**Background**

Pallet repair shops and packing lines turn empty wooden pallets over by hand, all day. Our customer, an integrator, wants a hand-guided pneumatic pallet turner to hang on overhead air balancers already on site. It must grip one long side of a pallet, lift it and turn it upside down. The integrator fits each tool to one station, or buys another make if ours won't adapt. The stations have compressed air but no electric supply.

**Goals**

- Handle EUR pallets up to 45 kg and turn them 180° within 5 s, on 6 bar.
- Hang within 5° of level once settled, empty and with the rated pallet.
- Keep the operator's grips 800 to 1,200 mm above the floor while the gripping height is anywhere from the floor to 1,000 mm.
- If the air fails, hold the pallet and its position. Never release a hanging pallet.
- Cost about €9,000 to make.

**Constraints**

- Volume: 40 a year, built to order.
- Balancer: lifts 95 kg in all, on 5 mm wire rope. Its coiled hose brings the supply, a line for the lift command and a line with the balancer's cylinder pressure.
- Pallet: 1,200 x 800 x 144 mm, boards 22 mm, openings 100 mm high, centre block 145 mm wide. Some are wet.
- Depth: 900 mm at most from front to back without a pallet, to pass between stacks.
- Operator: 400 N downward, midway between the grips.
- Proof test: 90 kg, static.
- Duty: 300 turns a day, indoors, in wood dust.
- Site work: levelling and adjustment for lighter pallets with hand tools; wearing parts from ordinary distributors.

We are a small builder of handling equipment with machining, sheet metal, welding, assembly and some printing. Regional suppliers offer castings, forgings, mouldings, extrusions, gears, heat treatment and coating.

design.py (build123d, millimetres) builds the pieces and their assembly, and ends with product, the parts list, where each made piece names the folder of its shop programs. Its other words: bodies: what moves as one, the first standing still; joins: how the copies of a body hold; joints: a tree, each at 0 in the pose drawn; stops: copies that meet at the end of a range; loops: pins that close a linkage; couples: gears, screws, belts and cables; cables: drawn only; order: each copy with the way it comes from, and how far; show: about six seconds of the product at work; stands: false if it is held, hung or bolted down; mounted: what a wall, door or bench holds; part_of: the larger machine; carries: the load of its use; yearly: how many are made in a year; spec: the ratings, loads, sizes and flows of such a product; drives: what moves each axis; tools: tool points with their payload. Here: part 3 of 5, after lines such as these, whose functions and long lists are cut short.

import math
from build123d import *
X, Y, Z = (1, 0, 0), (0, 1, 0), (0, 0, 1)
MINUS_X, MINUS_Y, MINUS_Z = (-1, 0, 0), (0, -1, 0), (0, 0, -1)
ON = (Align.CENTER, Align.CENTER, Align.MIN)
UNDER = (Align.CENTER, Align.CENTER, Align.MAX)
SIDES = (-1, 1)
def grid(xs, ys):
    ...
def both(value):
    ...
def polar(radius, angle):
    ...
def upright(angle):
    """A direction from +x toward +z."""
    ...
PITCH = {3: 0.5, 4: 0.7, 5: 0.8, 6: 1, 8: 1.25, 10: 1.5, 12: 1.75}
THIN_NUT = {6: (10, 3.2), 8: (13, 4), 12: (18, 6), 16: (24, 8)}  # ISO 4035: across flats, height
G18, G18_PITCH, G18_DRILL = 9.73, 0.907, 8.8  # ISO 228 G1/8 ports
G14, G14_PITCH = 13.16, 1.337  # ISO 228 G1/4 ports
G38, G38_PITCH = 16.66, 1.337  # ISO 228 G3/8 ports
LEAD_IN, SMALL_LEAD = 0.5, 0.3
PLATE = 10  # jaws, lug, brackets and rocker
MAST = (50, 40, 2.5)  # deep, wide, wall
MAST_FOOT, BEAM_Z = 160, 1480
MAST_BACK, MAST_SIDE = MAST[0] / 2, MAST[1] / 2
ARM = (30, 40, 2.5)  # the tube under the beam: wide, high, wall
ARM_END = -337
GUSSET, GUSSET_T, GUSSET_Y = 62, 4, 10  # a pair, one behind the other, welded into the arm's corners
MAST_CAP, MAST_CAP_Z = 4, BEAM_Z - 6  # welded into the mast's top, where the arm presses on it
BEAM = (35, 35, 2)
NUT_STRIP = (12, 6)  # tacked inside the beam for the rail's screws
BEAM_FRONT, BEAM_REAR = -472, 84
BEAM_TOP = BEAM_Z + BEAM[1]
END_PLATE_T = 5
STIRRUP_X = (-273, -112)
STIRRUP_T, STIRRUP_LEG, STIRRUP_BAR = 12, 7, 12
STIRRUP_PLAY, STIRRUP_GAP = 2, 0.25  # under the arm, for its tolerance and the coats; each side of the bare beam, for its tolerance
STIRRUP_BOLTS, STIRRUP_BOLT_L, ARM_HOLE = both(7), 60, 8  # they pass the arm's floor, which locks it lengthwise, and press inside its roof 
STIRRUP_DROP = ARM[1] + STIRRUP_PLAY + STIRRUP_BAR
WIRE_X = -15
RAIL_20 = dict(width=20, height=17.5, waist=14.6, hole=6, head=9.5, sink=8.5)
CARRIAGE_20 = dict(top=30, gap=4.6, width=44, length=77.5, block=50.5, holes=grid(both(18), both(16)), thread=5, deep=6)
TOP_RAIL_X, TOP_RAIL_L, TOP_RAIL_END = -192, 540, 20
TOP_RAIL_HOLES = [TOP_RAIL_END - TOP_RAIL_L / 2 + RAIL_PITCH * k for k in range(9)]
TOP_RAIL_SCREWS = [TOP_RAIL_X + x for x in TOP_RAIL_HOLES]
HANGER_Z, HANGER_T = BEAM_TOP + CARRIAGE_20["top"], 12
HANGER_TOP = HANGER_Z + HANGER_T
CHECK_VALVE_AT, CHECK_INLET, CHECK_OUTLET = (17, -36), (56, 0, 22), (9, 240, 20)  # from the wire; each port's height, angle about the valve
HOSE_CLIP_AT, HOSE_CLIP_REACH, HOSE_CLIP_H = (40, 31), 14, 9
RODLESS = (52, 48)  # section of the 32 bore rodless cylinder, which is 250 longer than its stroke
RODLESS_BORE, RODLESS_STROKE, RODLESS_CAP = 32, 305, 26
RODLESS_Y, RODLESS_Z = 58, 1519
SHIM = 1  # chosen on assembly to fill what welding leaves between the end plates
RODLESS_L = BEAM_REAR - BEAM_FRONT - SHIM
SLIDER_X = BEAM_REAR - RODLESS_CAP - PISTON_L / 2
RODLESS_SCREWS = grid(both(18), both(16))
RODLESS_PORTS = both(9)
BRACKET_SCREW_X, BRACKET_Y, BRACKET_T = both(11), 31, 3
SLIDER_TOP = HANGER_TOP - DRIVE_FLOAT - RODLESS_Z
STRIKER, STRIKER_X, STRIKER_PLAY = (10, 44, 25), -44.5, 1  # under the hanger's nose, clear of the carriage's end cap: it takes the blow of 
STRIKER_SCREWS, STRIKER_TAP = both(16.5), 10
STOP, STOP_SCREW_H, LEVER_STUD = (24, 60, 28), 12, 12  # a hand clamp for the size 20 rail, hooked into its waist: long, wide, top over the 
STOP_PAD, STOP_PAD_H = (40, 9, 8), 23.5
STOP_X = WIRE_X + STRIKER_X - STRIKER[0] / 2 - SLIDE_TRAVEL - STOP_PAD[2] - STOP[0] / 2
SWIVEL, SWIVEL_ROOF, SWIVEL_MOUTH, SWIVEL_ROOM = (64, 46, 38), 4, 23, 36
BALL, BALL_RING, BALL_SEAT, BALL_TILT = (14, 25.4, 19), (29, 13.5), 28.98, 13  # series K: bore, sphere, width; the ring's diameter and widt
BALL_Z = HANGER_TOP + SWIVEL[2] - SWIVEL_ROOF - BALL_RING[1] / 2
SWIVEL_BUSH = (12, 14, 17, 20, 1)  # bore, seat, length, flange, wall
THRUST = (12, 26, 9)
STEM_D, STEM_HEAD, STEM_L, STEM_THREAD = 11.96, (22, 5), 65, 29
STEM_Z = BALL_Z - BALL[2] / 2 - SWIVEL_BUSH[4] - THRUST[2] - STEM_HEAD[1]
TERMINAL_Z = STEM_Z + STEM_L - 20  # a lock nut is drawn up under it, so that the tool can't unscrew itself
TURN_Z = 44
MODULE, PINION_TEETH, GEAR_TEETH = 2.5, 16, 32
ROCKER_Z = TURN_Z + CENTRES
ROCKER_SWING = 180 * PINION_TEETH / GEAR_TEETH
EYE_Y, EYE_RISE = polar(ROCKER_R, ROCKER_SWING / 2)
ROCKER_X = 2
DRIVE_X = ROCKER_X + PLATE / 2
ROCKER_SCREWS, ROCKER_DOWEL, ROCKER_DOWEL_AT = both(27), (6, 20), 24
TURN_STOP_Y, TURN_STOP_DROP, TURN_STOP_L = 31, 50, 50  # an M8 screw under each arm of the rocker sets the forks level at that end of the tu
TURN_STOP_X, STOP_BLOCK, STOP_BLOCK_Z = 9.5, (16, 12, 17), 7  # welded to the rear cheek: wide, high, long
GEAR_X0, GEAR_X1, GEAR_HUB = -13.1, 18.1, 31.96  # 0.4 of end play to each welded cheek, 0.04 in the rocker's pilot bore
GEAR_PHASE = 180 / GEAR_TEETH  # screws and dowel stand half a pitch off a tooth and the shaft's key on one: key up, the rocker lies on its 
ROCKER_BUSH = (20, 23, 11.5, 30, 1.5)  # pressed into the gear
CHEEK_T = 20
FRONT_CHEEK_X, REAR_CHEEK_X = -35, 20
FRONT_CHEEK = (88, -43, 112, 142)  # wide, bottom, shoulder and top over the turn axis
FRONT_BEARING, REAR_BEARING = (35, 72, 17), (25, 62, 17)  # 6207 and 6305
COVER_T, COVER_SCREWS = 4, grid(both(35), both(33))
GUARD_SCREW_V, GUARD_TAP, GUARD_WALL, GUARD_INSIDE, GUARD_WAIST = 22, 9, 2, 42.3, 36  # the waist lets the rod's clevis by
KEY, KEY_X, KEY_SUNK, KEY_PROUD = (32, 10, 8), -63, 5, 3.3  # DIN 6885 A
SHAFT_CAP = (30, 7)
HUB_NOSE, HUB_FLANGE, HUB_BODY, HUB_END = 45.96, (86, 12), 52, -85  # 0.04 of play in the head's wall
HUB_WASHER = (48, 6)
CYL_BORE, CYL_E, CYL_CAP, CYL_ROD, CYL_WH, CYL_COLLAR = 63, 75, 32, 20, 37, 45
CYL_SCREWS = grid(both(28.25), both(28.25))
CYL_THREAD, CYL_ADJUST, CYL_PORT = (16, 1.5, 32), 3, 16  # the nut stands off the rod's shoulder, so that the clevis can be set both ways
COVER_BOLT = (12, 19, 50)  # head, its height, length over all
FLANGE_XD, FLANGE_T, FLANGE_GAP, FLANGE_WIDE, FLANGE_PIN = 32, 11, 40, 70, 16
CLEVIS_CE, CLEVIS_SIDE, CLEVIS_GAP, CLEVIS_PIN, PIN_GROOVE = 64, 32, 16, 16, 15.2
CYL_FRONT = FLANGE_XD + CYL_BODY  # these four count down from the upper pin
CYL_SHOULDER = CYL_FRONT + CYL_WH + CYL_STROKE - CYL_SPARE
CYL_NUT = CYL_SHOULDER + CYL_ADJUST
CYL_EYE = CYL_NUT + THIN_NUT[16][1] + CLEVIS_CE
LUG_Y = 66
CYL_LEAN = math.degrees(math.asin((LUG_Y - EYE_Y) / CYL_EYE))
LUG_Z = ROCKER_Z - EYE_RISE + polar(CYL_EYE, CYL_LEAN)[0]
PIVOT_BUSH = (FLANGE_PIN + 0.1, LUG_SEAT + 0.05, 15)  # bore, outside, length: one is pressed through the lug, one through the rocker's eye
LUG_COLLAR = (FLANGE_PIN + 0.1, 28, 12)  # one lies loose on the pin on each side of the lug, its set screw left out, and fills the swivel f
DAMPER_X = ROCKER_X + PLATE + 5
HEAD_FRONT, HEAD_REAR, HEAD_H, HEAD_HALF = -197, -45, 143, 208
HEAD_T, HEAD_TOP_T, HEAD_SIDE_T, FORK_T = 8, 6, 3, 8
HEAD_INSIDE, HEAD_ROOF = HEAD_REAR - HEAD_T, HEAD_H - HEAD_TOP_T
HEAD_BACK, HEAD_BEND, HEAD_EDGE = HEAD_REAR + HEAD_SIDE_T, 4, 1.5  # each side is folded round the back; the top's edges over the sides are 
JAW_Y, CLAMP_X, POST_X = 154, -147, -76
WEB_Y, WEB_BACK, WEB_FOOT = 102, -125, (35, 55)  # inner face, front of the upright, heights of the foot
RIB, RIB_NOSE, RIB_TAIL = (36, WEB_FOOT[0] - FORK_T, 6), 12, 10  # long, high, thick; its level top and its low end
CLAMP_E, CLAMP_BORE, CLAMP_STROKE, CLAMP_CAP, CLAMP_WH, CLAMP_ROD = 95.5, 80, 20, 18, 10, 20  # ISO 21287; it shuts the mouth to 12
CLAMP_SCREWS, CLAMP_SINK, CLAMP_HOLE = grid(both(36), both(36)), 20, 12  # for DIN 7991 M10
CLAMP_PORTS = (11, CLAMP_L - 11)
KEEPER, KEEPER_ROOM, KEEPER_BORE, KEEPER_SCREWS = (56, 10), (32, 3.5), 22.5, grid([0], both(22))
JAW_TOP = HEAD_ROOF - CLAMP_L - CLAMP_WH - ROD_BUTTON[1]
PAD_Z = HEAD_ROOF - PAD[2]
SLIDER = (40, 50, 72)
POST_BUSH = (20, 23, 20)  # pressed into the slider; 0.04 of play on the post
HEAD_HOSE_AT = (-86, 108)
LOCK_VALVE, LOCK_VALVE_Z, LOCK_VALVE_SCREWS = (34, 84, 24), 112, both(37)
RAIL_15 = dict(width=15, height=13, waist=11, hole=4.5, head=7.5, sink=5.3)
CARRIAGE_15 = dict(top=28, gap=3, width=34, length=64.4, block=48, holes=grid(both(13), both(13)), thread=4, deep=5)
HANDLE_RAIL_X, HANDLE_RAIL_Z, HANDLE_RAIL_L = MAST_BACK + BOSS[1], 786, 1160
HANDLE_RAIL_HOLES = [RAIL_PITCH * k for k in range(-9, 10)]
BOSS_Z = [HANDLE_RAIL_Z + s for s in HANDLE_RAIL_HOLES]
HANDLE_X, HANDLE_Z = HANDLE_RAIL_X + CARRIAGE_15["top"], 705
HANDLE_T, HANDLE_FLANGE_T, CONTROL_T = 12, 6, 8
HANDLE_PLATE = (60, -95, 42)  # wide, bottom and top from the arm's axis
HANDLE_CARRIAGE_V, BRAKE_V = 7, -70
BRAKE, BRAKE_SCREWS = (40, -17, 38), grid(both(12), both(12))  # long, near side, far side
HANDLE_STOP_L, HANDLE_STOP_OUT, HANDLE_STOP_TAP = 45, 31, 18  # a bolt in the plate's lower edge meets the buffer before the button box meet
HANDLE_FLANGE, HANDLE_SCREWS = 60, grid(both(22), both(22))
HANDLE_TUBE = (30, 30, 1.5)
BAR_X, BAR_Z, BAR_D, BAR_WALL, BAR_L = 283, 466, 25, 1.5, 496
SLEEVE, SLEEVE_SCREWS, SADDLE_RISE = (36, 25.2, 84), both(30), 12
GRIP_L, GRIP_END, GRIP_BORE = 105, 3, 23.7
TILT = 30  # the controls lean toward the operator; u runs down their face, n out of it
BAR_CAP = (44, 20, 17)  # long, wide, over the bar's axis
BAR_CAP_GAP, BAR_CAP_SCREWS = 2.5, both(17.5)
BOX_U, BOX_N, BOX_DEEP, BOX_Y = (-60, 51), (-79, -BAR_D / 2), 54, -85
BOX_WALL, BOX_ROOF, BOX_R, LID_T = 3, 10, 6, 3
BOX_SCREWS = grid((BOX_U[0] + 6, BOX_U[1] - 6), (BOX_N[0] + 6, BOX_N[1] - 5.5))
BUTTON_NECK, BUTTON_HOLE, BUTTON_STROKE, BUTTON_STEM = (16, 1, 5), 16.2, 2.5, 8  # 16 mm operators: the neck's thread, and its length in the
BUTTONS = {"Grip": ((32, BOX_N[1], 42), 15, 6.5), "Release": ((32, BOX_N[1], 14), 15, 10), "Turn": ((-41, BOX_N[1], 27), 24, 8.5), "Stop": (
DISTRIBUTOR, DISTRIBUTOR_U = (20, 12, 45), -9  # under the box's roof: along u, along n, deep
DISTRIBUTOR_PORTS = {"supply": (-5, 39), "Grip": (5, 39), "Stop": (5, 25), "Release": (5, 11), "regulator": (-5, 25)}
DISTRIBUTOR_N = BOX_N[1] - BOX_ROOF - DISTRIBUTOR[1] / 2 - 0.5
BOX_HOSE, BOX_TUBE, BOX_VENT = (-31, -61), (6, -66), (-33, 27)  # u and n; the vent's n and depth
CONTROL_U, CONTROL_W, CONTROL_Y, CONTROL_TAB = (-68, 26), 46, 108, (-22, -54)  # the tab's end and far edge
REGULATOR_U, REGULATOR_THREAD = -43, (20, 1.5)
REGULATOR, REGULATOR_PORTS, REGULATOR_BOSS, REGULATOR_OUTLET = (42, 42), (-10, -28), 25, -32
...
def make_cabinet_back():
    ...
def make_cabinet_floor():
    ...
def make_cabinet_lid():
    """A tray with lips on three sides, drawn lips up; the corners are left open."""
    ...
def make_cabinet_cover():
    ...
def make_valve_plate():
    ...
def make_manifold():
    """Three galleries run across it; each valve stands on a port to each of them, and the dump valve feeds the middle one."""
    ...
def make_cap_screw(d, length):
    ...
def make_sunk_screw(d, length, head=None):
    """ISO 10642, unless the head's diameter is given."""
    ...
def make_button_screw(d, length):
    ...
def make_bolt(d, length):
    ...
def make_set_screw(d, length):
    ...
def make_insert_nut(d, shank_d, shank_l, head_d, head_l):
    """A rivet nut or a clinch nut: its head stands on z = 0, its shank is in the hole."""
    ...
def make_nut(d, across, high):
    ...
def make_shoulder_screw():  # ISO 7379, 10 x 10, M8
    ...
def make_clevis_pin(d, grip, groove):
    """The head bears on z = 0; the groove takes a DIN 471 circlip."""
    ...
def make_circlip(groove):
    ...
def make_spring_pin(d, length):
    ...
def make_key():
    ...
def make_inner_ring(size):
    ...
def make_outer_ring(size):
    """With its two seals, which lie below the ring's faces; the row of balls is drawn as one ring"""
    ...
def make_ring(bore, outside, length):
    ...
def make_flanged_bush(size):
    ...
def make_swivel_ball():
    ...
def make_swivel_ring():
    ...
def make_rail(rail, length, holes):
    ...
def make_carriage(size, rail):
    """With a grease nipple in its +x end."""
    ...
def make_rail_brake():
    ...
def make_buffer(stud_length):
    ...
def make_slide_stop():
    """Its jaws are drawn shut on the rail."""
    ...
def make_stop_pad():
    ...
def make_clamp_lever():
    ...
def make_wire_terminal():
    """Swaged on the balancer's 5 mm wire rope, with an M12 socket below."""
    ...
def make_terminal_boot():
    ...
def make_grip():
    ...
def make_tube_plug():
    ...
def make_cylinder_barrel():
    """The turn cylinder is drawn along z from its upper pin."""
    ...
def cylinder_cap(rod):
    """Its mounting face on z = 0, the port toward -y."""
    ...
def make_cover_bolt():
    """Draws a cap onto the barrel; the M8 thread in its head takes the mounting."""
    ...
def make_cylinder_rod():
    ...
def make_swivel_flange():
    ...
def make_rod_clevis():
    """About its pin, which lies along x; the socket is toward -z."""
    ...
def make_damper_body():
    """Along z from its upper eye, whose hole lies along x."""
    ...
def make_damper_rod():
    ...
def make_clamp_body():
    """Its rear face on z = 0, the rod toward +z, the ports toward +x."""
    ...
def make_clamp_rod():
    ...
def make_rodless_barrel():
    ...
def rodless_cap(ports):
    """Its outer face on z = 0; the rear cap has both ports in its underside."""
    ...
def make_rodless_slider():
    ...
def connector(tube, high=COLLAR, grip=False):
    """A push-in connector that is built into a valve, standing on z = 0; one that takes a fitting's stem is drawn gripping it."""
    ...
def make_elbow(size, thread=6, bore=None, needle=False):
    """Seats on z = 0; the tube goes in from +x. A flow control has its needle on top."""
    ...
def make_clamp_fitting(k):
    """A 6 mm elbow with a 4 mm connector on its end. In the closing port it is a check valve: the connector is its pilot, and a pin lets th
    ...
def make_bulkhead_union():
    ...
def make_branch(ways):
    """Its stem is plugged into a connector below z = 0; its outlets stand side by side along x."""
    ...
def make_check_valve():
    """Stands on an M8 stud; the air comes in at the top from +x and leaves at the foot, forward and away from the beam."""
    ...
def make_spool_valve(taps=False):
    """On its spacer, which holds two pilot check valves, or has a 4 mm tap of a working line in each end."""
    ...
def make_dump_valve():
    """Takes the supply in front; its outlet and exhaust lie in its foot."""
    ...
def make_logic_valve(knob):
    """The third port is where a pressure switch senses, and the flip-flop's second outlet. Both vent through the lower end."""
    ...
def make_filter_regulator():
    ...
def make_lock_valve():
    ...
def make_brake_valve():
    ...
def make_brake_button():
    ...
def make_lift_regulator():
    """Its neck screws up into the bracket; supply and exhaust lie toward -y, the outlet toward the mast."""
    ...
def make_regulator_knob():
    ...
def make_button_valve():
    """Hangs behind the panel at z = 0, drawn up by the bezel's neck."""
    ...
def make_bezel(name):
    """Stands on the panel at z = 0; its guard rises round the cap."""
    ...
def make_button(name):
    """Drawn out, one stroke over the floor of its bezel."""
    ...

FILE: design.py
def make_distributor():
    """Its end on z = 0, with a thread for its screw; the connectors toward -y."""
    with BuildPart() as block:
        Box(*DISTRIBUTOR, align=ON)
        with Locations(*[Plane((u, -DISTRIBUTOR[1] / 2, z), z_dir=MINUS_Y) for u, z in DISTRIBUTOR_PORTS.values()]):
            add(connector(4))
        Cylinder(4 / 2, 9, align=ON, mode=Mode.SUBTRACT)
    return block.part


def make_box_vent():
    with BuildPart() as vent:
        Cylinder(5 / 2, 4, align=UNDER)
        extrude(hexagon(8), amount=2.5)
        Cylinder(2.8, 3.5, align=ON)
    return vent.part


def make_silencer(length):
    with BuildPart() as silencer:
        Cylinder(G18 / 2, 6, align=UNDER)
        extrude(hexagon(13), amount=3.5)
        Cone(5.5, 4.5, length, align=ON)
    return silencer.part


def make_port_plug():
    with BuildPart() as plug:
        Cylinder(G18 / 2, 6, align=UNDER)
        extrude(hexagon(5), amount=-4, mode=Mode.SUBTRACT)
    return plug.part


def make_grommet(size, panel):
    """Pushed in from below, its tapered lip first."""
    hole, bore = size[0] / 2, size[1] / 2
    with BuildPart() as grommet:
        revolve(half_section([(bore, -2), (hole + 1.5, -2), (hole + 2.5, 0), (hole, 0), (hole, panel), (hole + 1, panel), (hole - 0.5, panel + 2), (bore, panel + 2)]), axis=Axis.Z)
    return grommet.part


def make_hose_clip():
    """A P-clip: its screw on the origin, the hose along x."""
    with BuildPart() as clip:
        with BuildSketch(Plane.YZ):
            with Locations((HOSE_CLIP_REACH, HOSE_CLIP_H)):
                Circle(HOSE_CLIP_H)
            with Locations((-6, 0)):
                Rectangle(HOSE_CLIP_REACH + 6, 1.6, align=Align.MIN)
            with Locations((HOSE_CLIP_REACH, HOSE_CLIP_H)):
                Circle(HOSE_CLIP_H - 1.4, mode=Mode.SUBTRACT)
        extrude(amount=6, both=True)
        Cylinder(5.3 / 2, 4, mode=Mode.SUBTRACT)
    return clip.part


def make_drop_tie():
    """Its base sticks on x = 0; the hose runs along z."""
    hose, thick, side = DROP_TIE
    with BuildPart() as tie:
        Box(thick, side, side, align=(Align.MIN, Align.CENTER, Align.CENTER))
        with Locations((DROP_TIE_OUT, 0)):
            Cylinder(hose / 2 + 1.5, 4.8)
            Cylinder(hose / 2 + 0.2, 4.8, mode=Mode.SUBTRACT)
    return tie.part


def make_tie(tube, hoses):
    """A cable tie drawn tight round a tube and the hoses (x, y, diameter) that lie on it."""
    corner = 2 * tube[2]
    rounds = [(x, y, corner) for x, y in grid(both(tube[0] / 2 - corner), both(tube[1] / 2 - corner))] + [(x, y, d / 2 + 0.2) for x, y, d in hoses]
    tangents = []
    for a in rounds:
        for b in rounds:
            if a is not b and math.dist(a[:2], b[:2]) > abs(a[2] - b[2]):
                way = math.degrees(math.atan2(b[1] - a[1], b[0] - a[0]) - math.acos((a[2] - b[2]) / math.dist(a[:2], b[:2])))
                nx, ny = polar(1, way)
                if all(x * nx + y * ny + r <= a[0] * nx + a[1] * ny + a[2] + 1e-6 for x, y, r in rounds):
                    tangents.append((round(way, 6) % 360, a, b))
    tangents.sort()
    with BuildPart() as tie:
        with BuildSketch():
            for grown, mode in ((1.3, Mode.ADD), (0, Mode.SUBTRACT)):
                with BuildLine():
                    for (way, a, b), (following, _, _) in zip(tangents, tangents[1:] + tangents[:1]):
                        bend = [Vector(b[:2]) + polar(b[2] + grown, way + (following - way) % 360 * k / 2) for k in range(3)]
                        Line(Vector(a[:2]) + polar(a[2] + grown, way), bend[0])
                        ThreePointArc(*bend)
                make_face(mode=mode)
        extrude(amount=2.4, both=True)
    return tie.part


# ================================================================ placing
def at(x, y, z, up=Z, side=None):
    """A piece's origin at that place, its z along up and its x along side."""
    return Location(Plane((x, y, z), x_dir=side or (Y if up in (X, MINUS_X) else X), z_dir=up))


def across(angle):
    """A direction in the plane of the turn, from +y toward +z."""
    return (0, *polar(1, angle))


U_WAY, N_WAY, MINUS_U, MINUS_N = (upright(angle - TILT) for angle in (0, 90, 180, 270))


def on_bar(u, y, n):
    return (BAR_X + u * U_WAY[0] + n * N_WAY[0], y, BAR_Z + u * U_WAY[2] + n * N_WAY[2])


def on_cylinder(x, y, drop, up=Z, side=None):
    """A place on the turn cylinder, which leans a little from its upper pin."""
    return Location((DRIVE_X, -LUG_Y, LUG_Z), (CYL_LEAN, 0, 0)) * at(x, y, -drop, up, side)


def in_box(u, n, depth):
    return on_bar(u, BOX_Y - depth, n)


def button_way(name):
    return N_WAY if in_roof(BUTTONS[name][0]) else U_WAY


def on_panel(name, inside=False):
    """A button's place on the outer or inner face of the box's wall."""
    place = BUTTONS[name][0]
    return at(*in_box(*place), button_way(name), U_WAY if in_roof(place) else N_WAY) * Pos(0, 0, -panel(place) * inside)


ROCKER_ANGLE = ROCKER_SWING / 2
ROD_EYE_Z, DAMPER_EYE_Z = ROCKER_Z - EYE_RISE, ROCKER_Z + EYE_RISE
PORT_DROPS = (FLANGE_XD + CYL_PORT, CYL_FRONT - CYL_PORT)
DOWEL_Y, DOWEL_RISE = polar(ROCKER_DOWEL_AT, 90 + ROCKER_ANGLE)
CLAMP_PORT_Y = JAW_Y - CLAMP_E / 2
RIB_Y = (WEB_Y + HEAD_SIDE_T + RIB[2] / 2, HEAD_HALF - HEAD_SIDE_T - RIB[2] / 2)
CONTROL_N, BRAKE_VALVE_Y = -BAR_D / 2 - CONTROL_T, CONTROL_Y + BRAKE_VALVE_AT[1]
BRAKE_BUTTON_AT = on_bar(BRAKE_VALVE_AT[0], BRAKE_VALVE_Y, BRAKE_VALVE[2] - BAR_D / 2)
CAP_Y = (BOX_Y - BOX_DEEP / 2, CONTROL_Y)
HANDLE_FOOT = (HANDLE_X + HANDLE_T / 2, HANDLE_Z + HANDLE_PLATE[1])
DROP_FACE = BAR_X - HANDLE_TUBE[0] / 2
MANIFOLD_FACE, FILTER_FACE = VALVE_FACE - MANIFOLD[2], VALVE_FACE - FILTER[2]
SPOOL_FACE, SPOOL_VALVES = MANIFOLD_FACE - VALVE[2] - VALVE_SPACER, ("Turn", "Slide", "Clamp")
TAP_Y, TAP_REACH = MANIFOLD_FACE - VALVE_SPACER / 2, VALVE[1] / 2 + COLLAR
LID_TOP = CABINET_TOP + SHEET
CLAMP_BRANCH, LOAD_BRANCH = (VALVE_X["Clamp"], TAP_Y, MANIFOLD_Z - TAP_REACH), (*LOAD_HOLE, LID_TOP - UNION_H[0])
COVER_SIDE = CABINET_W / 2 + COVER_SHEET
SLIDE_PORT = (BEAM_REAR - RODLESS_CAP / 2, RODLESS_Z - RODLESS[1] / 2)
CHECK_VALVE = (WIRE_X + CHECK_VALVE_AT[0], CHECK_VALVE_AT[1])

if __name__ == "__main__":
    stirrup, stop_bracket, stop_block, fork, head_side, post_pad = make_stirrup(), make_stop_bracket(), make_stop_block(), make_fork(), make_head_side(), make_post_pad()
    jaw, jaw_slider, guide_post, clamp_body, clamp_rod = make_jaw(), make_jaw_slider(), make_guide_post(), make_clamp_body(), make_clamp_rod()
    rod_button, rod_keeper, clamp_screw = make_rod_button(), make_rod_keeper(), make_sunk_screw(10, 20, CLAMP_SINK)
    jaw_check, clamp_elbow = make_clamp_fitting(0), make_clamp_fitting(1)
    pivot_bush, lug_collar, rail_boss, bar_cap, grip = make_ring(*PIVOT_BUSH), make_ring(*LUG_COLLAR), make_rail_boss(), make_bar_cap(), make_grip()
    rocker_bush, post_bush, head_web, shoulder_screw = make_flanged_bush(ROCKER_BUSH), make_ring(*POST_BUSH), make_head_web(), make_shoulder_screw()

    gusset, fork_rib, mast_nut, flange_nut = make_gusset(), make_fork_rib(), make_insert_nut(5, *RIVET_NUT), make_insert_nut(4, *CLINCH_NUT)
    elbow_6, slide_throttle, turn_throttle = make_elbow(ELBOW_6), make_elbow(ELBOW_6, needle=True), make_elbow(THROTTLE, 8, needle=True)
    button_valve, spool_valve, pressure_switch, flat_silencer = make_button_valve(), make_spool_valve(), make_logic_valve(knob=True), make_silencer(6)
    small_grommet, bulkhead_union, bulkhead_nut, circlip = make_grommet(SMALL_GROMMET, SHEET), make_bulkhead_union(), make_nut(G14, 17, 4), make_circlip(PIN_GROOVE)
    cap = {size: make_cap_screw(*size) for size in [(3, 30), (3, 45), (4, 16), (4, 25), (4, 30), (4, 35), (4, 45), (5, 8), (5, 12), (5, 16), (5, 20), (5, 55), (6, 16), (8, 20), (12, 25)]}
    sunk = {size: make_sunk_screw(*size) for size in [(4, 16), (5, 20), (6, 16), (6, 25), (8, 20), (8, 25)]}
    button = {size: make_button_screw(*size) for size in [(4, 6), (4, 10), (5, 16), (6, 10), (8, 16)]}
    nut = {d: make_nut(d, *size) for d, size in THIN_NUT.items()}
    stirrup_bolt, turn_stop_screw = make_bolt(6, STIRRUP_BOLT_L), make_set_screw(8, TURN_STOP_L)
    sleeve_screw, port_plug, cover_bolt = make_set_screw(5, 5), make_port_plug(), make_cover_bolt()

    assembly = Compound(children=[
        at(0, 0, MAST_FOOT) * make_mast(),  # Mast-1
        at(ARM_END, 0, BEAM_Z - ARM[1] / 2, X) * make_arm(),  # Arm-1
        at(ARM_END, 0, BEAM_Z - ARM[1] / 2, X) * make_tube_plug(),  # Arm plug-1
        *[at(-MAST_BACK, y, BEAM_Z - ARM[1], MINUS_Y) * gusset for y in (GUSSET_T - GUSSET_Y, GUSSET_Y)],  # Gusset
        at(0, 0, MAST_CAP_Z) * make_mast_cap(),  # Mast cap-1
        at(FRONT_CHEEK_X, 0, TURN_Z, X) * make_front_cheek(),  # Front cheek-1
        at(REAR_CHEEK_X, 0, TURN_Z, X) * make_rear_cheek(),  # Rear cheek-1
        at(ROCKER_X, -LUG_Y, LUG_Z, X) * make_cylinder_lug(),  # Cylinder lug-1
        *[at(REAR_CHEEK_X, y, STOP_BLOCK_Z + STOP_BLOCK[1] / 2, MINUS_X) * stop_block for y in both(TURN_STOP_Y)],  # Stop block
        *[at(BUFFER_X, 0, z) * stop_bracket for z in STOP_BRACKET_Z],  # Stop bracket

        at(BEAM_FRONT, 0, BEAM_Z + BEAM[1] / 2, X) * make_beam(),  # Beam-1
        at(TOP_RAIL_X, 0, BEAM_TOP - BEAM[2] - NUT_STRIP[1] / 2, X) * make_nut_strip(),  # Nut strip-1
        at(BEAM_FRONT - END_PLATE_T, 0, BEAM_Z, X) * make_front_end_plate(),  # Front end plate-1
        at(BEAM_REAR, 0, BEAM_Z, X) * make_rear_end_plate(),  # Rear end plate-1
        *[at(x - STIRRUP_T / 2, STIRRUP_GAP, BEAM_Z, X) * stirrup for x in STIRRUP_X],  # Stirrup
        *[at(x, y + STIRRUP_GAP, BEAM_Z - ARM[2] - STIRRUP_BOLT_L, MINUS_Z, Y) * stirrup_bolt for x, y in grid(STIRRUP_X, STIRRUP_BOLTS)],  # Stirrup bolt
        *[at(x, y + STIRRUP_GAP, BEAM_Z - STIRRUP_DROP, MINUS_Z, Y) * nut[6] for x, y in grid(STIRRUP_X, STIRRUP_BOLTS)],  # Stirrup nut
        at(TOP_RAIL_X, 0, BEAM_TOP) * make_rail(RAIL_20, TOP_RAIL_L, TOP_RAIL_HOLES),  # Top rail-1
        at(WIRE_X, 0, BEAM_TOP) * make_carriage(CARRIAGE_20, RAIL_20),  # Top carriage-1
        *[at(x, 0, BEAM_TOP + RAIL_20["height"] - RAIL_20["sink"]) * cap[5, 16] for x in TOP_RAIL_SCREWS],  # Top rail screw
        at(STOP_X, 0, BEAM_TOP) * make_slide_stop(),  # Slide stop-1
        at(STOP_X + STOP[0] / 2, 0, BEAM_TOP + STOP_PAD_H, X) * make_stop_pad(),  # Stop pad-1
        at(STOP_X, -STOP[1] / 2, BEAM_TOP + STOP_SCREW_H, MINUS_Y, upright(105)) * make_clamp_lever(),  # Stop lever-1
        at(BEAM_REAR - RODLESS_L / 2, RODLESS_Y, RODLESS_Z, X) * make_rodless_barrel(),  # Slide cylinder barrel-1
        at(BEAM_FRONT, RODLESS_Y, RODLESS_Z, X) * make_cylinder_shim(),  # Cylinder shim-1
        at(BEAM_FRONT + SHIM, RODLESS_Y, RODLESS_Z, MINUS_X, MINUS_Y) * rodless_cap(()),  # Slide cylinder front cap-1
        at(BEAM_REAR, RODLESS_Y, RODLESS_Z, X) * rodless_cap(RODLESS_PORTS),  # Slide cylinder rear cap-1
        at(SLIDER_X, RODLESS_Y, RODLESS_Z) * make_rodless_slider(),  # Slide cylinder piston-1
        *[at(x, y, BEAM_Z + z, way) * sunk[6, 16] for x, way in ((BEAM_FRONT - END_PLATE_T, MINUS_X), (BEAM_REAR + END_PLATE_T, X)) for y, z in END_PLATE_HOLES],  # Slide cylinder screw
        *[at(SLIDE_PORT[0], RODLESS_Y + y, SLIDE_PORT[1], MINUS_Z) * slide_throttle for y in RODLESS_PORTS],  # Slide elbow

        at(WIRE_X, 0, HANGER_Z) * make_hanger_plate(),  # Hanger plate-1
        at(WIRE_X + STRIKER_X - STRIKER[0] / 2, 0, HANGER_Z, X) * make_striker(),  # Striker-1
        *[at(WIRE_X + STRIKER_X, y, HANGER_TOP) * cap[5, 20] for y in STRIKER_SCREWS],  # Striker screw
        at(SLIDER_X, RODLESS_Y, HANGER_TOP) * make_drive_bracket(),  # Drive bracket-1
        *[at(SLIDER_X + x, RODLESS_Y + y, HANGER_TOP + BRACKET_T) * cap[5, 12] for x, y in BRACKET_HOLES],  # Bracket screw
        *[at(SLIDER_X + x, RODLESS_Y, RODLESS_Z + SLIDER_TOP) * cap[5, 8] for x in BRACKET_SCREW_X],  # Drive screw
        at(WIRE_X, 0, HANGER_TOP) * make_swivel_housing(),  # Swivel housing-1
        at(WIRE_X, 0, BALL_Z) * make_swivel_ring(),  # Swivel ring-1
        at(WIRE_X, 0, BALL_Z) * make_swivel_ball(),  # Swivel ball-1
        at(WIRE_X, 0, BALL_Z - BALL[2] / 2, MINUS_Z) * make_flanged_bush(SWIVEL_BUSH),  # Swivel bush-1
        *[at(WIRE_X + x, y, HANGER_TOP + SWIVEL[2]) * cap[5, 55] for x, y in CARRIAGE_20["holes"]],  # Hanger screw
        at(WIRE_X, 0, STEM_Z) * make_swivel_stem(),  # Swivel stem-1
        at(WIRE_X, 0, STEM_Z + STEM_HEAD[1]) * make_ring(THRUST[0], THRUST[1], 2.5),  # Thrust shaft washer-1
        at(WIRE_X, 0, STEM_Z + STEM_HEAD[1] + 2.5) * make_ring(THRUST[0] + 1, THRUST[1], THRUST[2] - 2.5),  # Thrust housing washer-1
        at(WIRE_X, 0, TERMINAL_Z) * make_wire_terminal(),  # Wire terminal-1
        at(WIRE_X, 0, TERMINAL_Z, MINUS_Z) * nut[12],  # Terminal nut-1
        at(WIRE_X, 0, TERMINAL_Z) * make_terminal_boot(),  # Terminal boot-1
        at(*CHECK_VALVE, HANGER_TOP) * make_check_valve(),  # Non-return valve-1
        at(WIRE_X + HOSE_CLIP_AT[0], HOSE_CLIP_AT[1], HANGER_TOP) * make_hose_clip(),  # Hose clip-1
        at(WIRE_X + HOSE_CLIP_AT[0], HOSE_CLIP_AT[1], HANGER_TOP + 1.6) * cap[5, 12],  # Clip screw-1

        at(0, 0, TURN_Z, X, Z) * make_pinion_shaft(),  # Pinion shaft-1
        at(KEY_X, 0, TURN_Z + FRONT_BEARING[0] / 2 - KEY_SUNK) * make_key(),  # Key-1
        at(FRONT_CHEEK_X, 0, TURN_Z, X) * make_inner_ring(FRONT_BEARING),  # Front bearing inner ring-1
        at(FRONT_CHEEK_X, 0, TURN_Z, X) * make_outer_ring(FRONT_BEARING),  # Front bearing outer ring-1
        at(REAR_CHEEK_X, 0, TURN_Z, X) * make_inner_ring(REAR_BEARING),  # Rear bearing inner ring-1
        at(REAR_CHEEK_X, 0, TURN_Z, X) * make_outer_ring(REAR_BEARING),  # Rear bearing outer ring-1
        at(REAR_CHEEK_X + REAR_BEARING[2], 0, TURN_Z, X) * make_shaft_cap(),  # Shaft cap-1
        at(REAR_CHEEK_X + REAR_BEARING[2] + SHAFT_CAP[1], 0, TURN_Z, X) * sunk[8, 20],  # Shaft cap screw-1
        at(FRONT_CHEEK_X - COVER_T, 0, TURN_Z, X) * make_bearing_cover(),  # Bearing cover-1
        *[at(FRONT_CHEEK_X - COVER_T, y, TURN_Z + v, MINUS_X) * button[5, 16] for y, v in COVER_SCREWS],  # Bearing cover screw
        at(0, 0, ROCKER_Z, X, across(ROCKER_ANGLE - GEAR_PHASE)) * make_rocker_gear(),  # Rocker gear-1
        at(ROCKER_X, 0, ROCKER_Z, X, across(ROCKER_ANGLE)) * make_rocker(),  # Rocker-1
        *[at(ROCKER_X + PLATE, polar(r, ROCKER_ANGLE)[0], ROCKER_Z + polar(r, ROCKER_ANGLE)[1], X) * sunk[8, 25] for r in ROCKER_SCREWS],  # Rocker screw
        at(ROCKER_X + PLATE - ROCKER_DOWEL[1] / 2, DOWEL_Y, ROCKER_Z + DOWEL_RISE, X) * make_spring_pin(*ROCKER_DOWEL),  # Rocker dowel-1
        *[at(x, 0, ROCKER_Z, way) * rocker_bush for x, way in ((GEAR_X0, MINUS_X), (GEAR_X1, X))],  # Rocker bush
        at(0, 0, ROCKER_Z, X) * make_rocker_pin(),  # Rocker pin-1
        at(FRONT_CHEEK_X - COVER_T, 0, ROCKER_Z, MINUS_X) * button[8, 16],  # Rocker pin screw-1
        *[at(TURN_STOP_X, y, ROCKER_Z - TURN_STOP_DROP - TURN_STOP_L, MINUS_Z) * turn_stop_screw for y in both(TURN_STOP_Y)],  # Turn stop screw
        *[at(TURN_STOP_X, y, STOP_BLOCK_Z + STOP_BLOCK[1], Z, Y) * nut[8] for y in both(TURN_STOP_Y)],  # Turn stop nut
        at(FRONT_CHEEK_X + CHEEK_T, 0, TURN_Z, X) * make_gear_guard(),  # Gear guard-1
        *[at(FRONT_CHEEK_X + CHEEK_T / 2, side * (FRONT_CHEEK[0] / 2 + 2.5), TURN_Z + GUARD_SCREW_V, (0, side, 0)) * button[4, 10] for side in SIDES],  # Guard screw

        on_cylinder(0, 0, 0, MINUS_Z, MINUS_X) * make_cylinder_barrel(),  # Turn cylinder barrel-1
        on_cylinder(0, 0, FLANGE_XD) * cylinder_cap(rod=False),  # Turn cylinder rear cap-1
        on_cylinder(0, 0, CYL_FRONT, MINUS_Z, MINUS_X) * cylinder_cap(rod=True),  # Turn cylinder front cap-1
        *[on_cylinder(x, y, drop, way) * cover_bolt for drop, way in ((FLANGE_XD, Z), (CYL_FRONT, MINUS_Z)) for x, y in CYL_SCREWS],  # Turn cylinder bolt
        on_cylinder(0, 0, 0, MINUS_Z) * make_cylinder_rod(),  # Turn cylinder rod-1
        on_cylinder(0, 0, 0, MINUS_Z) * make_swivel_flange(),  # Swivel flange-1
        *[on_cylinder(x, y, FLANGE_XD - FLANGE_T) * cap[8, 20] for x, y in CYL_SCREWS],  # Swivel flange screw
        *[on_cylinder(0, -CYL_E / 2, drop, MINUS_Y, Z) * turn_throttle for drop in PORT_DROPS],  # Turn elbow
        at(DRIVE_X - PIVOT_BUSH[2] / 2, -LUG_Y, LUG_Z, X) * pivot_bush,  # Lug bush-1
        *[at(DRIVE_X + side * (FLANGE_GAP / 2 - 0.25), -LUG_Y, LUG_Z, (-side, 0, 0)) * lug_collar for side in SIDES],  # Lug collar
        on_cylinder(FLANGE_WIDE / 2, 0, 0, X) * make_clevis_pin(FLANGE_PIN, FLANGE_WIDE, PIN_GROOVE),  # Lug pin-1
        on_cylinder(-FLANGE_WIDE / 2 - 1.15, 0, 0, X) * circlip,  # Lug pin circlip-1
        on_cylinder(0, 0, CYL_NUT, MINUS_Z) * nut[16],  # Rod nut-1
        on_cylinder(0, 0, CYL_EYE, MINUS_Z) * make_rod_clevis(),  # Rod clevis-1
        at(DRIVE_X - PIVOT_BUSH[2] / 2, -EYE_Y, ROD_EYE_Z, X) * pivot_bush,  # Eye bush-1
        on_cylinder(CLEVIS_SIDE / 2, 0, CYL_EYE, X) * make_clevis_pin(CLEVIS_PIN, CLEVIS_SIDE, PIN_GROOVE),  # Clevis pin-1
        on_cylinder(-CLEVIS_SIDE / 2 - 1.15, 0, CYL_EYE, X) * circlip,  # Clevis pin circlip-1
        at(DAMPER_X, EYE_Y, LUG_Z, MINUS_Z) * make_damper_body(),  # Damper body-1
        at(DAMPER_X, EYE_Y, LUG_Z, MINUS_Z) * make_damper_rod(),  # Damper rod-1
        *[at(ROCKER_X + PLATE, EYE_Y, z, X) * shoulder_screw for z in (LUG_Z, DAMPER_EYE_Z)],  # Damper screw

        at(HEAD_INSIDE, 0, TURN_Z, X) * make_head_wall(),  # Head wall-1
        at(0, 0, HEAD_ROOF) * make_head_top(),  # Head top-1
        *[at(HEAD_BACK, side * HEAD_HALF, FORK_T + SIDE_H / 2, (0, 0, side), MINUS_X) * head_side for side in SIDES],  # Head side
        *[at(0, y, 0, MINUS_Y) * head_web for y in (-WEB_Y, WEB_Y + HEAD_SIDE_T)],  # Head web
        *[at(HEAD_FRONT, side * y + RIB[2] / 2, FORK_T, MINUS_Y) * fork_rib for side in SIDES for y in RIB_Y],  # Fork rib
        *[at(CLAMP_X, side * JAW_Y, 0) * fork for side in SIDES],  # Fork
        *[at(POST_X, side * JAW_Y, PAD_Z) * post_pad for side in SIDES],  # Post pad
        at(0, 0, TURN_Z, X, Z) * make_hub(),  # Hub-1
        *[at(HEAD_INSIDE - HUB_FLANGE[1], y, TURN_Z + v, MINUS_X) * cap[8, 20] for y, v in WALL_HUB_TAPS],  # Hub screw
        at(HUB_END, 0, TURN_Z, MINUS_X) * make_hub_washer(),  # Hub washer-1
        at(HUB_END - HUB_WASHER[1], 0, TURN_Z, MINUS_X) * cap[12, 25],  # Hub end screw-1
        *[at(POST_X, side * JAW_Y, 0) * guide_post for side in SIDES],  # Guide post
        *[at(POST_X, side * JAW_Y, HEAD_H) * sunk[8, 20] for side in SIDES],  # Post screw
        *[at(CLAMP_X, side * JAW_Y, JAW_TOP - PLATE) * jaw for side in SIDES],  # Jaw
        *[at(POST_X, side * JAW_Y, JAW_TOP) * jaw_slider for side in SIDES],  # Jaw slider
        *[at(POST_X, side * JAW_Y, JAW_TOP + z) * post_bush for side in SIDES for z in (LEAD_IN, SLIDER[2] - POST_BUSH[2] - LEAD_IN)],  # Post bush
        *[at(CLAMP_X + x, side * JAW_Y + y, JAW_TOP - PLATE, MINUS_Z) * sunk[6, 25] for side in SIDES for x, y in JAW_SINKS],  # Slider screw
        *[at(CLAMP_X, side * JAW_Y, HEAD_ROOF, MINUS_Z, (0, -side, 0)) * clamp_body for side in SIDES],  # Clamp cylinder body
        *[at(CLAMP_X, side * JAW_Y, HEAD_ROOF, MINUS_Z) * clamp_rod for side in SIDES],  # Clamp cylinder rod
        *[at(x, y, HEAD_H) * clamp_screw for x, y in TOP_SCREWS],  # Clamp cylinder screw
        *[at(CLAMP_X, side * JAW_Y, JAW_TOP) * rod_button for side in SIDES],  # Rod button
        *[at(CLAMP_X, side * JAW_Y, JAW_TOP) * rod_keeper for side in SIDES],  # Rod keeper
        *[at(CLAMP_X + x, side * JAW_Y + y, JAW_TOP - PLATE, MINUS_Z) * sunk[5, 20] for side in SIDES for x, y in KEEPER_SCREWS],  # Keeper screw
        *[at(CLAMP_X, side * CLAMP_PORT_Y, HEAD_ROOF - CLAMP_PORTS[0], (0, -side, 0)) * jaw_check for side in SIDES],  # Jaw check valve
        *[at(CLAMP_X, side * CLAMP_PORT_Y, HEAD_ROOF - CLAMP_PORTS[1], (0, -side, 0)) * clamp_elbow for side in SIDES],  # Clamp elbow
        at(HEAD_INSIDE, 0, LOCK_VALVE_Z, MINUS_X, Z) * make_lock_valve(),  # Clamp lock valve-1
        *[at(HEAD_INSIDE - LOCK_VALVE[2], y, LOCK_VALVE_Z, MINUS_X) * cap[4, 30] for y in LOCK_VALVE_SCREWS],  # Lock valve screw
        at(HEAD_INSIDE, *HEAD_HOSE_AT, X) * make_grommet(SMALL_GROMMET, HEAD_T),  # Head grommet-1

        *[at(MAST_BACK, 0, z, X) * rail_boss for z in BOSS_Z],  # Rail boss
        at(HANDLE_RAIL_X, 0, HANDLE_RAIL_Z, X, Z) * make_rail(RAIL_15, HANDLE_RAIL_L, HANDLE_RAIL_HOLES),  # Handle rail-1
        at(HANDLE_RAIL_X, 0, HANDLE_Z + HANDLE_CARRIAGE_V, X, Z) * make_carriage(CARRIAGE_15, RAIL_15),  # Handle carriage-1
        *[at(HANDLE_RAIL_X + RAIL_15["height"] - RAIL_15["sink"], 0, z, X) * cap[4, 16] for z in BOSS_Z],  # Handle rail screw
        at(HANDLE_RAIL_X, 0, HANDLE_Z + BRAKE_V, X, Z) * make_rail_brake(),  # Rail brake-1
        at(BUFFER_X, 0, STOP_BRACKET_Z[0] + PLATE) * make_buffer(BUFFER_STUD),  # Lower buffer-1
        at(BUFFER_X, 0, STOP_BRACKET_Z[1], MINUS_Z) * make_buffer(PLATE),  # Upper buffer-1
        at(BUFFER_X, 0, GUIDE_Z) * make_guide_pillar(),  # Guide pillar-1
        at(BUFFER_X, 0, GUIDE_Z - SHEET) * make_hose_guide(),  # Hose guide-1
        at(BUFFER_X, 0, GUIDE_Z - SHEET, MINUS_Z) * button[6, 10],  # Hose guide screw-1
        at(BUFFER_X + GUIDE_REACH, 0, GUIDE_Z - SHEET) * small_grommet,  # Guide grommet-1
        at(HANDLE_X, 0, HANDLE_Z, X) * make_handle_plate(),  # Handle plate-1
        *[at(HANDLE_X + HANDLE_T, y, HANDLE_Z + v, X) * sunk[4, 16] for y, v in HANDLE_SINKS],  # Handle plate screw
        at(HANDLE_FOOT[0], 0, HANDLE_FOOT[1] - HANDLE_STOP_OUT, MINUS_Z, Y) * make_bolt(6, HANDLE_STOP_L),  # Handle stop bolt-1
        at(HANDLE_FOOT[0], 0, HANDLE_FOOT[1], MINUS_Z, Y) * nut[6],  # Handle stop nut-1
        at(HANDLE_X + HANDLE_T, 0, HANDLE_Z, X) * make_handle_flange(),  # Handle flange-1
        *[at(HANDLE_ARM_X, y, HANDLE_Z + v, X) * cap[6, 16] for y, v in HANDLE_SCREWS],  # Handle screw
        at(HANDLE_ARM_X, 0, HANDLE_Z, X, Z) * make_handle_arm(),  # Handle arm-1
        at(BAR_X, 0, BAR_Z) * make_handle_drop(),  # Handle drop-1
        at(BAR_X, 0, BAR_Z, Y, MINUS_Z) * make_bar_sleeve(),  # Bar sleeve-1
        at(BAR_X, 0, BAR_Z, Y) * make_handlebar(),  # Handlebar-1
        *[at(BAR_X, y, BAR_Z - BAR_D / 2 - 5, MINUS_Z) * sleeve_screw for y in SLEEVE_SCREWS],  # Sleeve screw
        *[at(BAR_X, side * (BAR_L / 2 + GRIP_END - GRIP_L), BAR_Z, (0, side, 0)) * grip for side in SIDES],  # Grip
        *[at(BAR_X, y + BAR_CAP[1] / 2, BAR_Z, MINUS_Y, U_WAY) * bar_cap for y in CAP_Y],  # Bar cap
        *[at(*on_bar(u, y, BAR_CAP[2]), N_WAY, Y) * cap[4, 35] for y in CAP_Y for u in BAR_CAP_SCREWS],  # Bar cap screw
        at(BAR_X, BOX_Y, BAR_Z, MINUS_Y, U_WAY) * make_button_box(),  # Button box-1
        at(BAR_X, BOX_Y - BOX_DEEP, BAR_Z, MINUS_Y, U_WAY) * make_box_lid(),  # Box lid-1
        *[at(*on_bar(u, BOX_Y - BOX_DEEP - LID_T, n), MINUS_Y) * button[4, 10] for u, n in BOX_SCREWS],  # Box lid screw
        at(*in_box(*BOX_HOSE, 0), MINUS_Y) * make_grommet(LARGE_GROMMET, BOX_WALL),  # Box grommet-1
        at(*in_box(*BOX_TUBE, 0), MINUS_Y) * make_grommet(TUBE_GROMMET, BOX_WALL),  # Tube grommet-1
        at(*in_box(BOX_U[0], *BOX_VENT), MINUS_U, Y) * make_box_vent(),  # Box vent-1
        at(*in_box(DISTRIBUTOR_U, DISTRIBUTOR_N, BOX_WALL), MINUS_Y, U_WAY) * make_distributor(),  # Distributor-1
        at(*in_box(DISTRIBUTOR_U, DISTRIBUTOR_N, 0), Y) * button[4, 10],  # Distributor screw-1
        *[on_panel(name, inside=True) * button_valve for name in ("Grip", "Release", "Turn")],  # Button valve
        on_panel("Stop", inside=True) * button_valve,  # Stop valve-1
        on_panel("Grip") * make_bezel("Grip"),  # Grip bezel-1
        on_panel("Grip") * make_button("Grip"),  # Grip button-1
        on_panel("Release") * make_bezel("Release"),  # Release bezel-1
        on_panel("Release") * make_button("Release"),  # Release button-1
        on_panel("Turn") * make_bezel("Turn"),  # Turn bezel-1
        on_panel("Turn") * make_button("Turn"),  # Turn button-1
        on_panel("Stop") * make_bezel("Stop"),  # Stop bezel-1
        on_panel("Stop") * make_button("Stop"),  # Stop button-1
        at(*on_bar(0, CONTROL_Y, CONTROL_N), N_WAY, U_WAY) * make_control_bracket(),  # Control bracket-1
        at(*on_bar(REGULATOR_U, CONTROL_Y, CONTROL_N), N_WAY, U_WAY) * make_lift_regulator(),  # Lift regulator-1
        at(*on_bar(REGULATOR_U, CONTROL_Y, 2 - BAR_D / 2), N_WAY, U_WAY) * make_regulator_knob(),  # Regulator knob-1
        at(*on_bar(REGULATOR_U, CONTROL_Y - REGULATOR_BOSS, CONTROL_N + REGULATOR_PORTS[0]), MINUS_Y, MINUS_U) * make_elbow(ELBOW_4),  # Regulator elbow-1
        at(*on_bar(REGULATOR_U, CONTROL_Y - REGULATOR_BOSS, CONTROL_N + REGULATOR_PORTS[1]), MINUS_Y) * make_silencer(22),  # Regulator silencer-1
        at(*on_bar(BRAKE_VALVE_AT[0], BRAKE_VALVE_Y, -BAR_D / 2), N_WAY, U_WAY) * make_brake_valve(),  # Brake valve-1
        at(*BRAKE_BUTTON_AT, N_WAY, U_WAY) * make_brake_button(),  # Brake button-1
        *[at(*on_bar(BRAKE_VALVE_AT[0] + u, BRAKE_VALVE_Y, BRAKE_VALVE[2] - BAR_D / 2), N_WAY, Y) * cap[4, 30] for u in BRAKE_VALVE_SCREWS],  # Brake valve screw

        at(CABINET_X, -MAST_SIDE, CABINET_Z, Z, MINUS_X) * make_cabinet_back(),  # Cabinet back-1

        *[at(0, -MAST_SIDE, z, MINUS_Y) * mast_nut for z in CABINET_SCREW_Z],  # Mast nut
        *[at(CABINET_X + side * (CABINET_W / 2 - SHEET), COVER_SCREW_Y, z, (-side, 0, 0)) * flange_nut for side in SIDES for z in COVER_SCREW_Z],  # Flange nut
        at(CABINET_X, -MAST_SIDE, CABINET_Z - SHEET) * make_cabinet_floor(),  # Cabinet floor-1
        at(CABINET_X, -MAST_SIDE, CABINET_TOP + SHEET, MINUS_Z, MINUS_X) * make_cabinet_lid(),  # Cabinet lid-1
        at(CABINET_X, -MAST_SIDE - CABINET_D - COVER_SHEET, CABINET_Z - SHEET) * make_cabinet_cover(),  # Cabinet cover-1
        *[at(CABINET_X + side * COVER_SIDE, COVER_SCREW_Y, z, (side, 0, 0)) * button[4, 6] for side in SIDES for z in COVER_SCREW_Z],  # Cabinet cover screw
        at(0, -MAST_SIDE - SHEET, VALVE_PLATE_Z, MINUS_Y) * make_valve_plate(),  # Valve plate-1
        *[at(0, VALVE_FACE, z, MINUS_Y) * button[5, 16] for z in CABINET_SCREW_Z],  # Cabinet screw
        at(0, VALVE_FACE, MANIFOLD_Z, MINUS_Y) * make_manifold(),  # Manifold-1
        *[at(x, MANIFOLD_FACE, MANIFOLD_Z + v, MINUS_Y) * cap[4, 25] for x, v in MANIFOLD_SCREWS],  # Manifold screw
        *[at(side * MANIFOLD[0] / 2, VALVE_FACE - MANIFOLD[2] / 2, MANIFOLD_Z + v, (side, 0, 0)) * flat_silencer for side in SIDES for v in GALLERIES[::2]],  # Exhaust silencer
        *[at(side * MANIFOLD[0] / 2, VALVE_FACE - MANIFOLD[2] / 2, MANIFOLD_Z, (side, 0, 0)) * port_plug for side in SIDES],  # Gallery plug
        at(VALVE_X["Turn"], MANIFOLD_FACE, MANIFOLD_Z, MINUS_Y) * spool_valve,  # Turn valve-1
        at(VALVE_X["Slide"], MANIFOLD_FACE, MANIFOLD_Z, MINUS_Y) * spool_valve,  # Slide valve-1
        at(VALVE_X["Clamp"], MANIFOLD_FACE, MANIFOLD_Z, MINUS_Y) * make_spool_valve(taps=True),  # Clamp valve-1
        *[at(VALVE_X[name], SPOOL_FACE, MANIFOLD_Z + v, MINUS_Y) * cap[3, 45] for name in SPOOL_VALVES for v in VALVE_SCREWS],  # Valve screw
        at(*CLAMP_BRANCH, MINUS_Z) * make_branch(2),  # Clamp branch-1
        at(VALVE_X["Dump"], MANIFOLD_FACE, MANIFOLD_Z, MINUS_Y) * make_dump_valve(),  # Dump valve-1
        *[at(VALVE_X["Dump"], MANIFOLD_FACE - VALVE[2], MANIFOLD_Z + v, MINUS_Y) * cap[3, 30] for v in VALVE_SCREWS],  # Dump valve screw
        at(FILTER_AT[0], VALVE_FACE, FILTER_AT[1], MINUS_Y) * make_filter_regulator(),  # Filter regulator-1
        *[at(FILTER_AT[0] + x, FILTER_FACE, FILTER_AT[1], MINUS_Y) * cap[4, 45] for x in FILTER_SCREWS],  # Filter screw
        at(FILTER_AT[0], FILTER_FACE, FILTER_AT[1] + FILTER_PORT, MINUS_Y, Z) * make_elbow(ELBOW_8, 7),  # Filter inlet elbow-1
        at(FILTER_AT[0], FILTER_FACE, FILTER_AT[1] - FILTER_PORT, MINUS_Y, MINUS_Z) * elbow_6,  # Filter outlet elbow-1
        at(FLIP_FLOP_AT[0], VALVE_FACE, FLIP_FLOP_AT[1], MINUS_Y) * make_logic_valve(knob=False),  # Turn flip-flop-1
        *[at(x, VALVE_FACE, z, MINUS_Y) * pressure_switch for x, z in SWITCHES.values()],  # Pressure switch
        *[at(x, VALVE_FACE - LOGIC[2], VALVE_PLATE_Z + v, MINUS_Y) * cap[3, 30] for x, v in LOGIC_TAPS],  # Signal valve screw
        at(*SUPPLY_HOLE, LID_TOP, Z, MINUS_X) * make_elbow(BULKHEAD, 14, 8.2),  # Supply elbow-1
        at(*PILOT_HOLE, LID_TOP) * bulkhead_union,  # Pilot union-1
        at(*LOAD_HOLE, LID_TOP) * bulkhead_union,  # Load union-1
        at(*LOAD_BRANCH, MINUS_Z) * make_branch(3),  # Load branch-1
        *[at(*place, CABINET_TOP, MINUS_Z) * bulkhead_nut for place in (SUPPLY_HOLE, PILOT_HOLE, LOAD_HOLE)],  # Bulkhead nut
        at(*SLEEVE_HOLE, CABINET_Z - SHEET) * make_grommet(LARGE_GROMMET, SHEET),  # Sleeve grommet-1
        *[at(*place, z) * small_grommet for place, z in ((HEAD_HOLE, CABINET_Z - SHEET), (TURN_HOLE, CABINET_Z - SHEET), (SLIDE_HOLE, CABINET_TOP))],  # Cabinet grommet
        at(0, 0, max(TIES)) * make_tie(MAST, TIES[max(TIES)]),  # Upper tie-1
        at(0, 0, min(TIES)) * make_tie(MAST, TIES[min(TIES)]),  # Lower tie-1
        at(STRAP_X, 0, HANDLE_Z, X) * make_tie(HANDLE_TUBE, STRAP_HOSES),  # Handle tie-1
        at(DROP_FACE, 0, DROP_TIE_Z, Z, MINUS_X) * make_drop_tie(),  # Drop tie-1
    ])


# ================================================================ the product
BAR, PAYLOAD = 6, 45
RED, BLACK, ZINC, STEEL = "#c8100e paint", "black plastic", "zinc steel", "steel"
S355, ALLOY, ALUMINIUM = "structural steel S355", "alloy steel 42CrMo4", "aluminium 6061-T6"


def push(bore, rod=0):
    """Newtons that a piston gives."""
    return BAR / 10 * math.pi / 4 * (bore ** 2 - rod ** 2)


TURN_RATIO = PINION_TEETH / GEAR_TEETH
PALLET_CENTRE = (HEAD_FRONT - 400, 0, -56)  # an EUR pallet, 800 deep, upside down and pushed up to the head: the worst case for the turn
TURN_LOAD = 40  # N m with that pallet on edge, less the head's own counterweight


def made(material, finish, *names):
    return {name: {"folder": name.lower().replace(" ", "_"), "material": material, "finish": finish} for name in names}


def standard(code, *names):
    return {name: {"bought": code, "finish": ZINC} for name in names}


def bought(title, material, finish, grams, *threads, **more):
    return {"bought": title, "material": material, "finish": finish, "grams": grams, **({"threads": list(threads)} if threads else {}), **more}


def thread(male, d, start, way, length, pitch=None):
    return {"male": male, "d": d, "pitch": pitch or PITCH[d], "from": list(start), "to": [s + w * length for s, w in zip(start, way)]}


def stud(d, length, pitch=None):
    return thread(True, d, (0, 0, 0), MINUS_Z, length, pitch)


def sockets(d, places, z, way, length):
    return [thread(False, d, (x, y, z), way, length) for x, y in places]


def copies(name, *numbers):
    return [f"{name}-{k}" for k in numbers]


def every(name, count):
    return copies(name, *range(1, count + 1))


def ones(*names):
    return [f"{name}-1" for name in names]


TOP_GUIDE = "profile rail guide size 20, rail 540 long, one ball carriage"
HANDLE_GUIDE = "profile rail guide size 15, rail 1160 long, one caged-ball carriage, static moments 160 N m"
SLIDE_CYLINDER = "rodless air cylinder 32 x 305, both ports at one end, cushioned, 483 N at 6 bar"
TURN_CYLINDER = "ISO 15552 air cylinder 63 x 120, adjustable cushions, 1870 N at 6 bar"
CLAMP_CYLINDER = "ISO 21287 compact air cylinder 80 x 20, 3016 N at 6 bar"
DAMPER = "hydraulic damper with eyes, 35 x 140 stroke, adjustable both ways"
THRUST_BEARING = "thrust ball bearing, size 51101 (12 x 26 x 9), balls caged to the housing washer"
BALL_JOINT = "spherical plain bearing ISO 12240-1 series K, 14 x 29 x 19, PTFE lined"
BEARING_6207, BEARING_6305 = "deep groove ball bearing 6207-2RS C3, 35 x 72 x 17", "deep groove ball bearing 6305-2RS C3, 25 x 62 x 17"
BRAKE_PUSH = "5/2 push-button valve, spring return, 4 mm ports"
OPERATORS = {"Grip": ("push button 16 mm, green, with guard ring, spring return", "#1d9a4a plastic"),
             "Release": ("push button 16 mm, red, recessed in a high guard ring, spring return", "#d01818 plastic"),
             "Turn": ("mushroom push button 16 mm, black 24 mm cap, with guard ring, spring return", BLACK),
             "Stop": ("emergency stop button 16 mm, red 24 mm cap, latching, pull to release", "#d01818 plastic")}
CAP_PORT = thread(False, G38, (0, -CYL_E / 2, -CYL_PORT), Y, 10, G38_PITCH)
VALVE_NECK = thread(False, BUTTON_NECK[0], (0, 0, 0), MINUS_Z, BUTTON_NECK[2] + 0.5, BUTTON_NECK[1])
SMALL_ELBOW = bought("push-in elbow G1/8, 6 mm tube, with sealing ring", "brass", "nickel", 15, stud(G18, 6, G18_PITCH))
SMALL_RING = bought("hose grommet, hole 16, bore 12, wall 1.5", "rubber", "black rubber", 1.5)
UNION = bought("push-in bulkhead union G1/4, 4 mm tube", "brass", "nickel", 30, stud(G14, UNION_H[0], G14_PITCH))
CIRCLIP = bought("shaft circlip DIN 471 16 x 1, groove 15.2 x 1.1", "spring steel", "blackened steel", 0.8, flexible=True)
BRONZE_BUSH = bought("bronze bush 16 x 20 x 15", "phosphor bronze", "bronze", 15)

pieces = {
    **made(S355, RED, "Mast", "Mast cap", "Arm", "Gusset", "Front cheek", "Rear cheek", "Cylinder lug", "Stop block", "Stop bracket",
           "Beam", "Nut strip", "Front end plate", "Rear end plate", "Stirrup", "Rail boss", "Rocker",
           "Head wall", "Head top", "Head web", "Fork rib", "Post pad", "Handle flange", "Handle arm", "Handle drop", "Bar sleeve", "Guide pillar"),
    **made("structural steel S690", RED, "Fork"),
    **made("mild steel S235", RED, "Head side"),
    **made("wear steel 450 HB", RED, "Jaw"),
    **made("aluminium 5052-H32", RED, "Cabinet back", "Cabinet floor", "Cabinet lid"),
    **made(S355, ZINC, "Drive bracket", "Hub washer", "Shaft cap"),
    **made(ALLOY, STEEL, "Pinion shaft", "Rocker gear"),
    **made(ALLOY, ZINC, "Hub", "Swivel stem", "Rod button"),
    **made("steel C45", ZINC, "Rocker pin"),
    **made(ALUMINIUM, "black anodised", "Swivel housing", "Striker"),
    **made(ALUMINIUM, "aluminium", "Jaw slider", "Rod keeper", "Button box", "Box lid", "Bar cap", "Valve plate", "Manifold"),
    **made(ALUMINIUM, RED, "Control bracket", "Hanger plate", "Handle plate", "Bearing cover"),
    **made("stainless steel 304", "polished stainless steel", "Cabinet cover", "Handlebar", "Hose guide"),
    **made("stainless steel 304", "stainless steel", "Cylinder shim"),
    **made("PA12", BLACK, "Gear guard"),

    "Top rail": bought(TOP_GUIDE, "steel", STEEL, 1193),
    "Top carriage": bought(TOP_GUIDE, "steel", "blackened steel", 300, *sockets(5, CARRIAGE_20["holes"], CARRIAGE_20["top"], MINUS_Z, CARRIAGE_20["deep"])),
    "Slide stop": bought("hand clamp for a size 20 profile rail, holds 1200 N", "steel", "blackened steel", 220,
                         thread(False, 6, (0, -STOP[1] / 2, STOP_SCREW_H), Y, LEVER_STUD + 3)),
    "Handle rail": bought(HANDLE_GUIDE, "steel", STEEL, 1510),
    "Handle carriage": bought(HANDLE_GUIDE, "steel", "#1c232b paint", 220, *sockets(4, CARRIAGE_15["holes"], CARRIAGE_15["top"], MINUS_Z, CARRIAGE_15["deep"])),
    "Rail brake": bought("rail clamp for a size 15 rail, opened by air, holds 400 N by its spring and 1050 N with air behind the spring", "steel", "#8d9296 paint", 240,
                         *sockets(4, BRAKE_SCREWS, CARRIAGE_15["top"], MINUS_Z, 5)),
    "Slide cylinder barrel": bought(SLIDE_CYLINDER, "aluminium", "aluminium", 1500),
    "Slide cylinder front cap": bought(SLIDE_CYLINDER, "aluminium", "black paint", 170, *sockets(6, RODLESS_SCREWS, 0, MINUS_Z, 12)),
    "Slide cylinder rear cap": bought(SLIDE_CYLINDER, "aluminium", "black paint", 170, *sockets(6, RODLESS_SCREWS, 0, MINUS_Z, 12),
                                      *[thread(False, G18, (x, -RODLESS[1] / 2, -RODLESS_CAP / 2), Y, 7.5, G18_PITCH) for x in RODLESS_PORTS]),
    "Slide cylinder piston": bought(SLIDE_CYLINDER, "aluminium", "black paint", 480, *sockets(5, grid(BRACKET_SCREW_X, [0]), SLIDER_TOP, MINUS_Z, 10)),
    "Turn cylinder barrel": bought(TURN_CYLINDER, "aluminium", "aluminium", 620, *sockets(6, CYL_SCREWS, FLANGE_XD + CYL_CAP, Z, 24), *sockets(6, CYL_SCREWS, CYL_FRONT - CYL_CAP, MINUS_Z, 24)),
    "Turn cylinder bolt": bought(TURN_CYLINDER, "steel", ZINC, 16, thread(True, 6, (0, 0, -COVER_BOLT[2]), Z, 22), *sockets(8, [(0, 0)], 0, MINUS_Z, 16)),
    "Turn cylinder rear cap": bought(TURN_CYLINDER, "aluminium", "#5b676e paint", 300, CAP_PORT),
    "Turn cylinder front cap": bought(TURN_CYLINDER, "aluminium", "#5b676e paint", 350, CAP_PORT),
    "Turn cylinder rod": bought(TURN_CYLINDER, "steel", "chrome", 760, thread(True, CYL_THREAD[0], (0, 0, CYL_SHOULDER), Z, CYL_THREAD[2], CYL_THREAD[1])),
    "Swivel flange": bought("swivel flange ISO 15552 MP2 for a 63 bore", "aluminium", "aluminium", 200),
    "Rod clevis": bought("rod clevis ISO 8140, M16 x 1.5", "steel", ZINC, 290, thread(False, CYL_THREAD[0], (0, 0, -CLEVIS_CE), Z, CLEVIS_CE - CLEVIS_SIDE, CYL_THREAD[1])),
    "Lug pin": bought("clevis pin 16 x 73, with circlip groove", "steel", ZINC, 125),
    "Clevis pin": bought("clevis pin 16 x 35, with circlip groove", "steel", ZINC, 65),
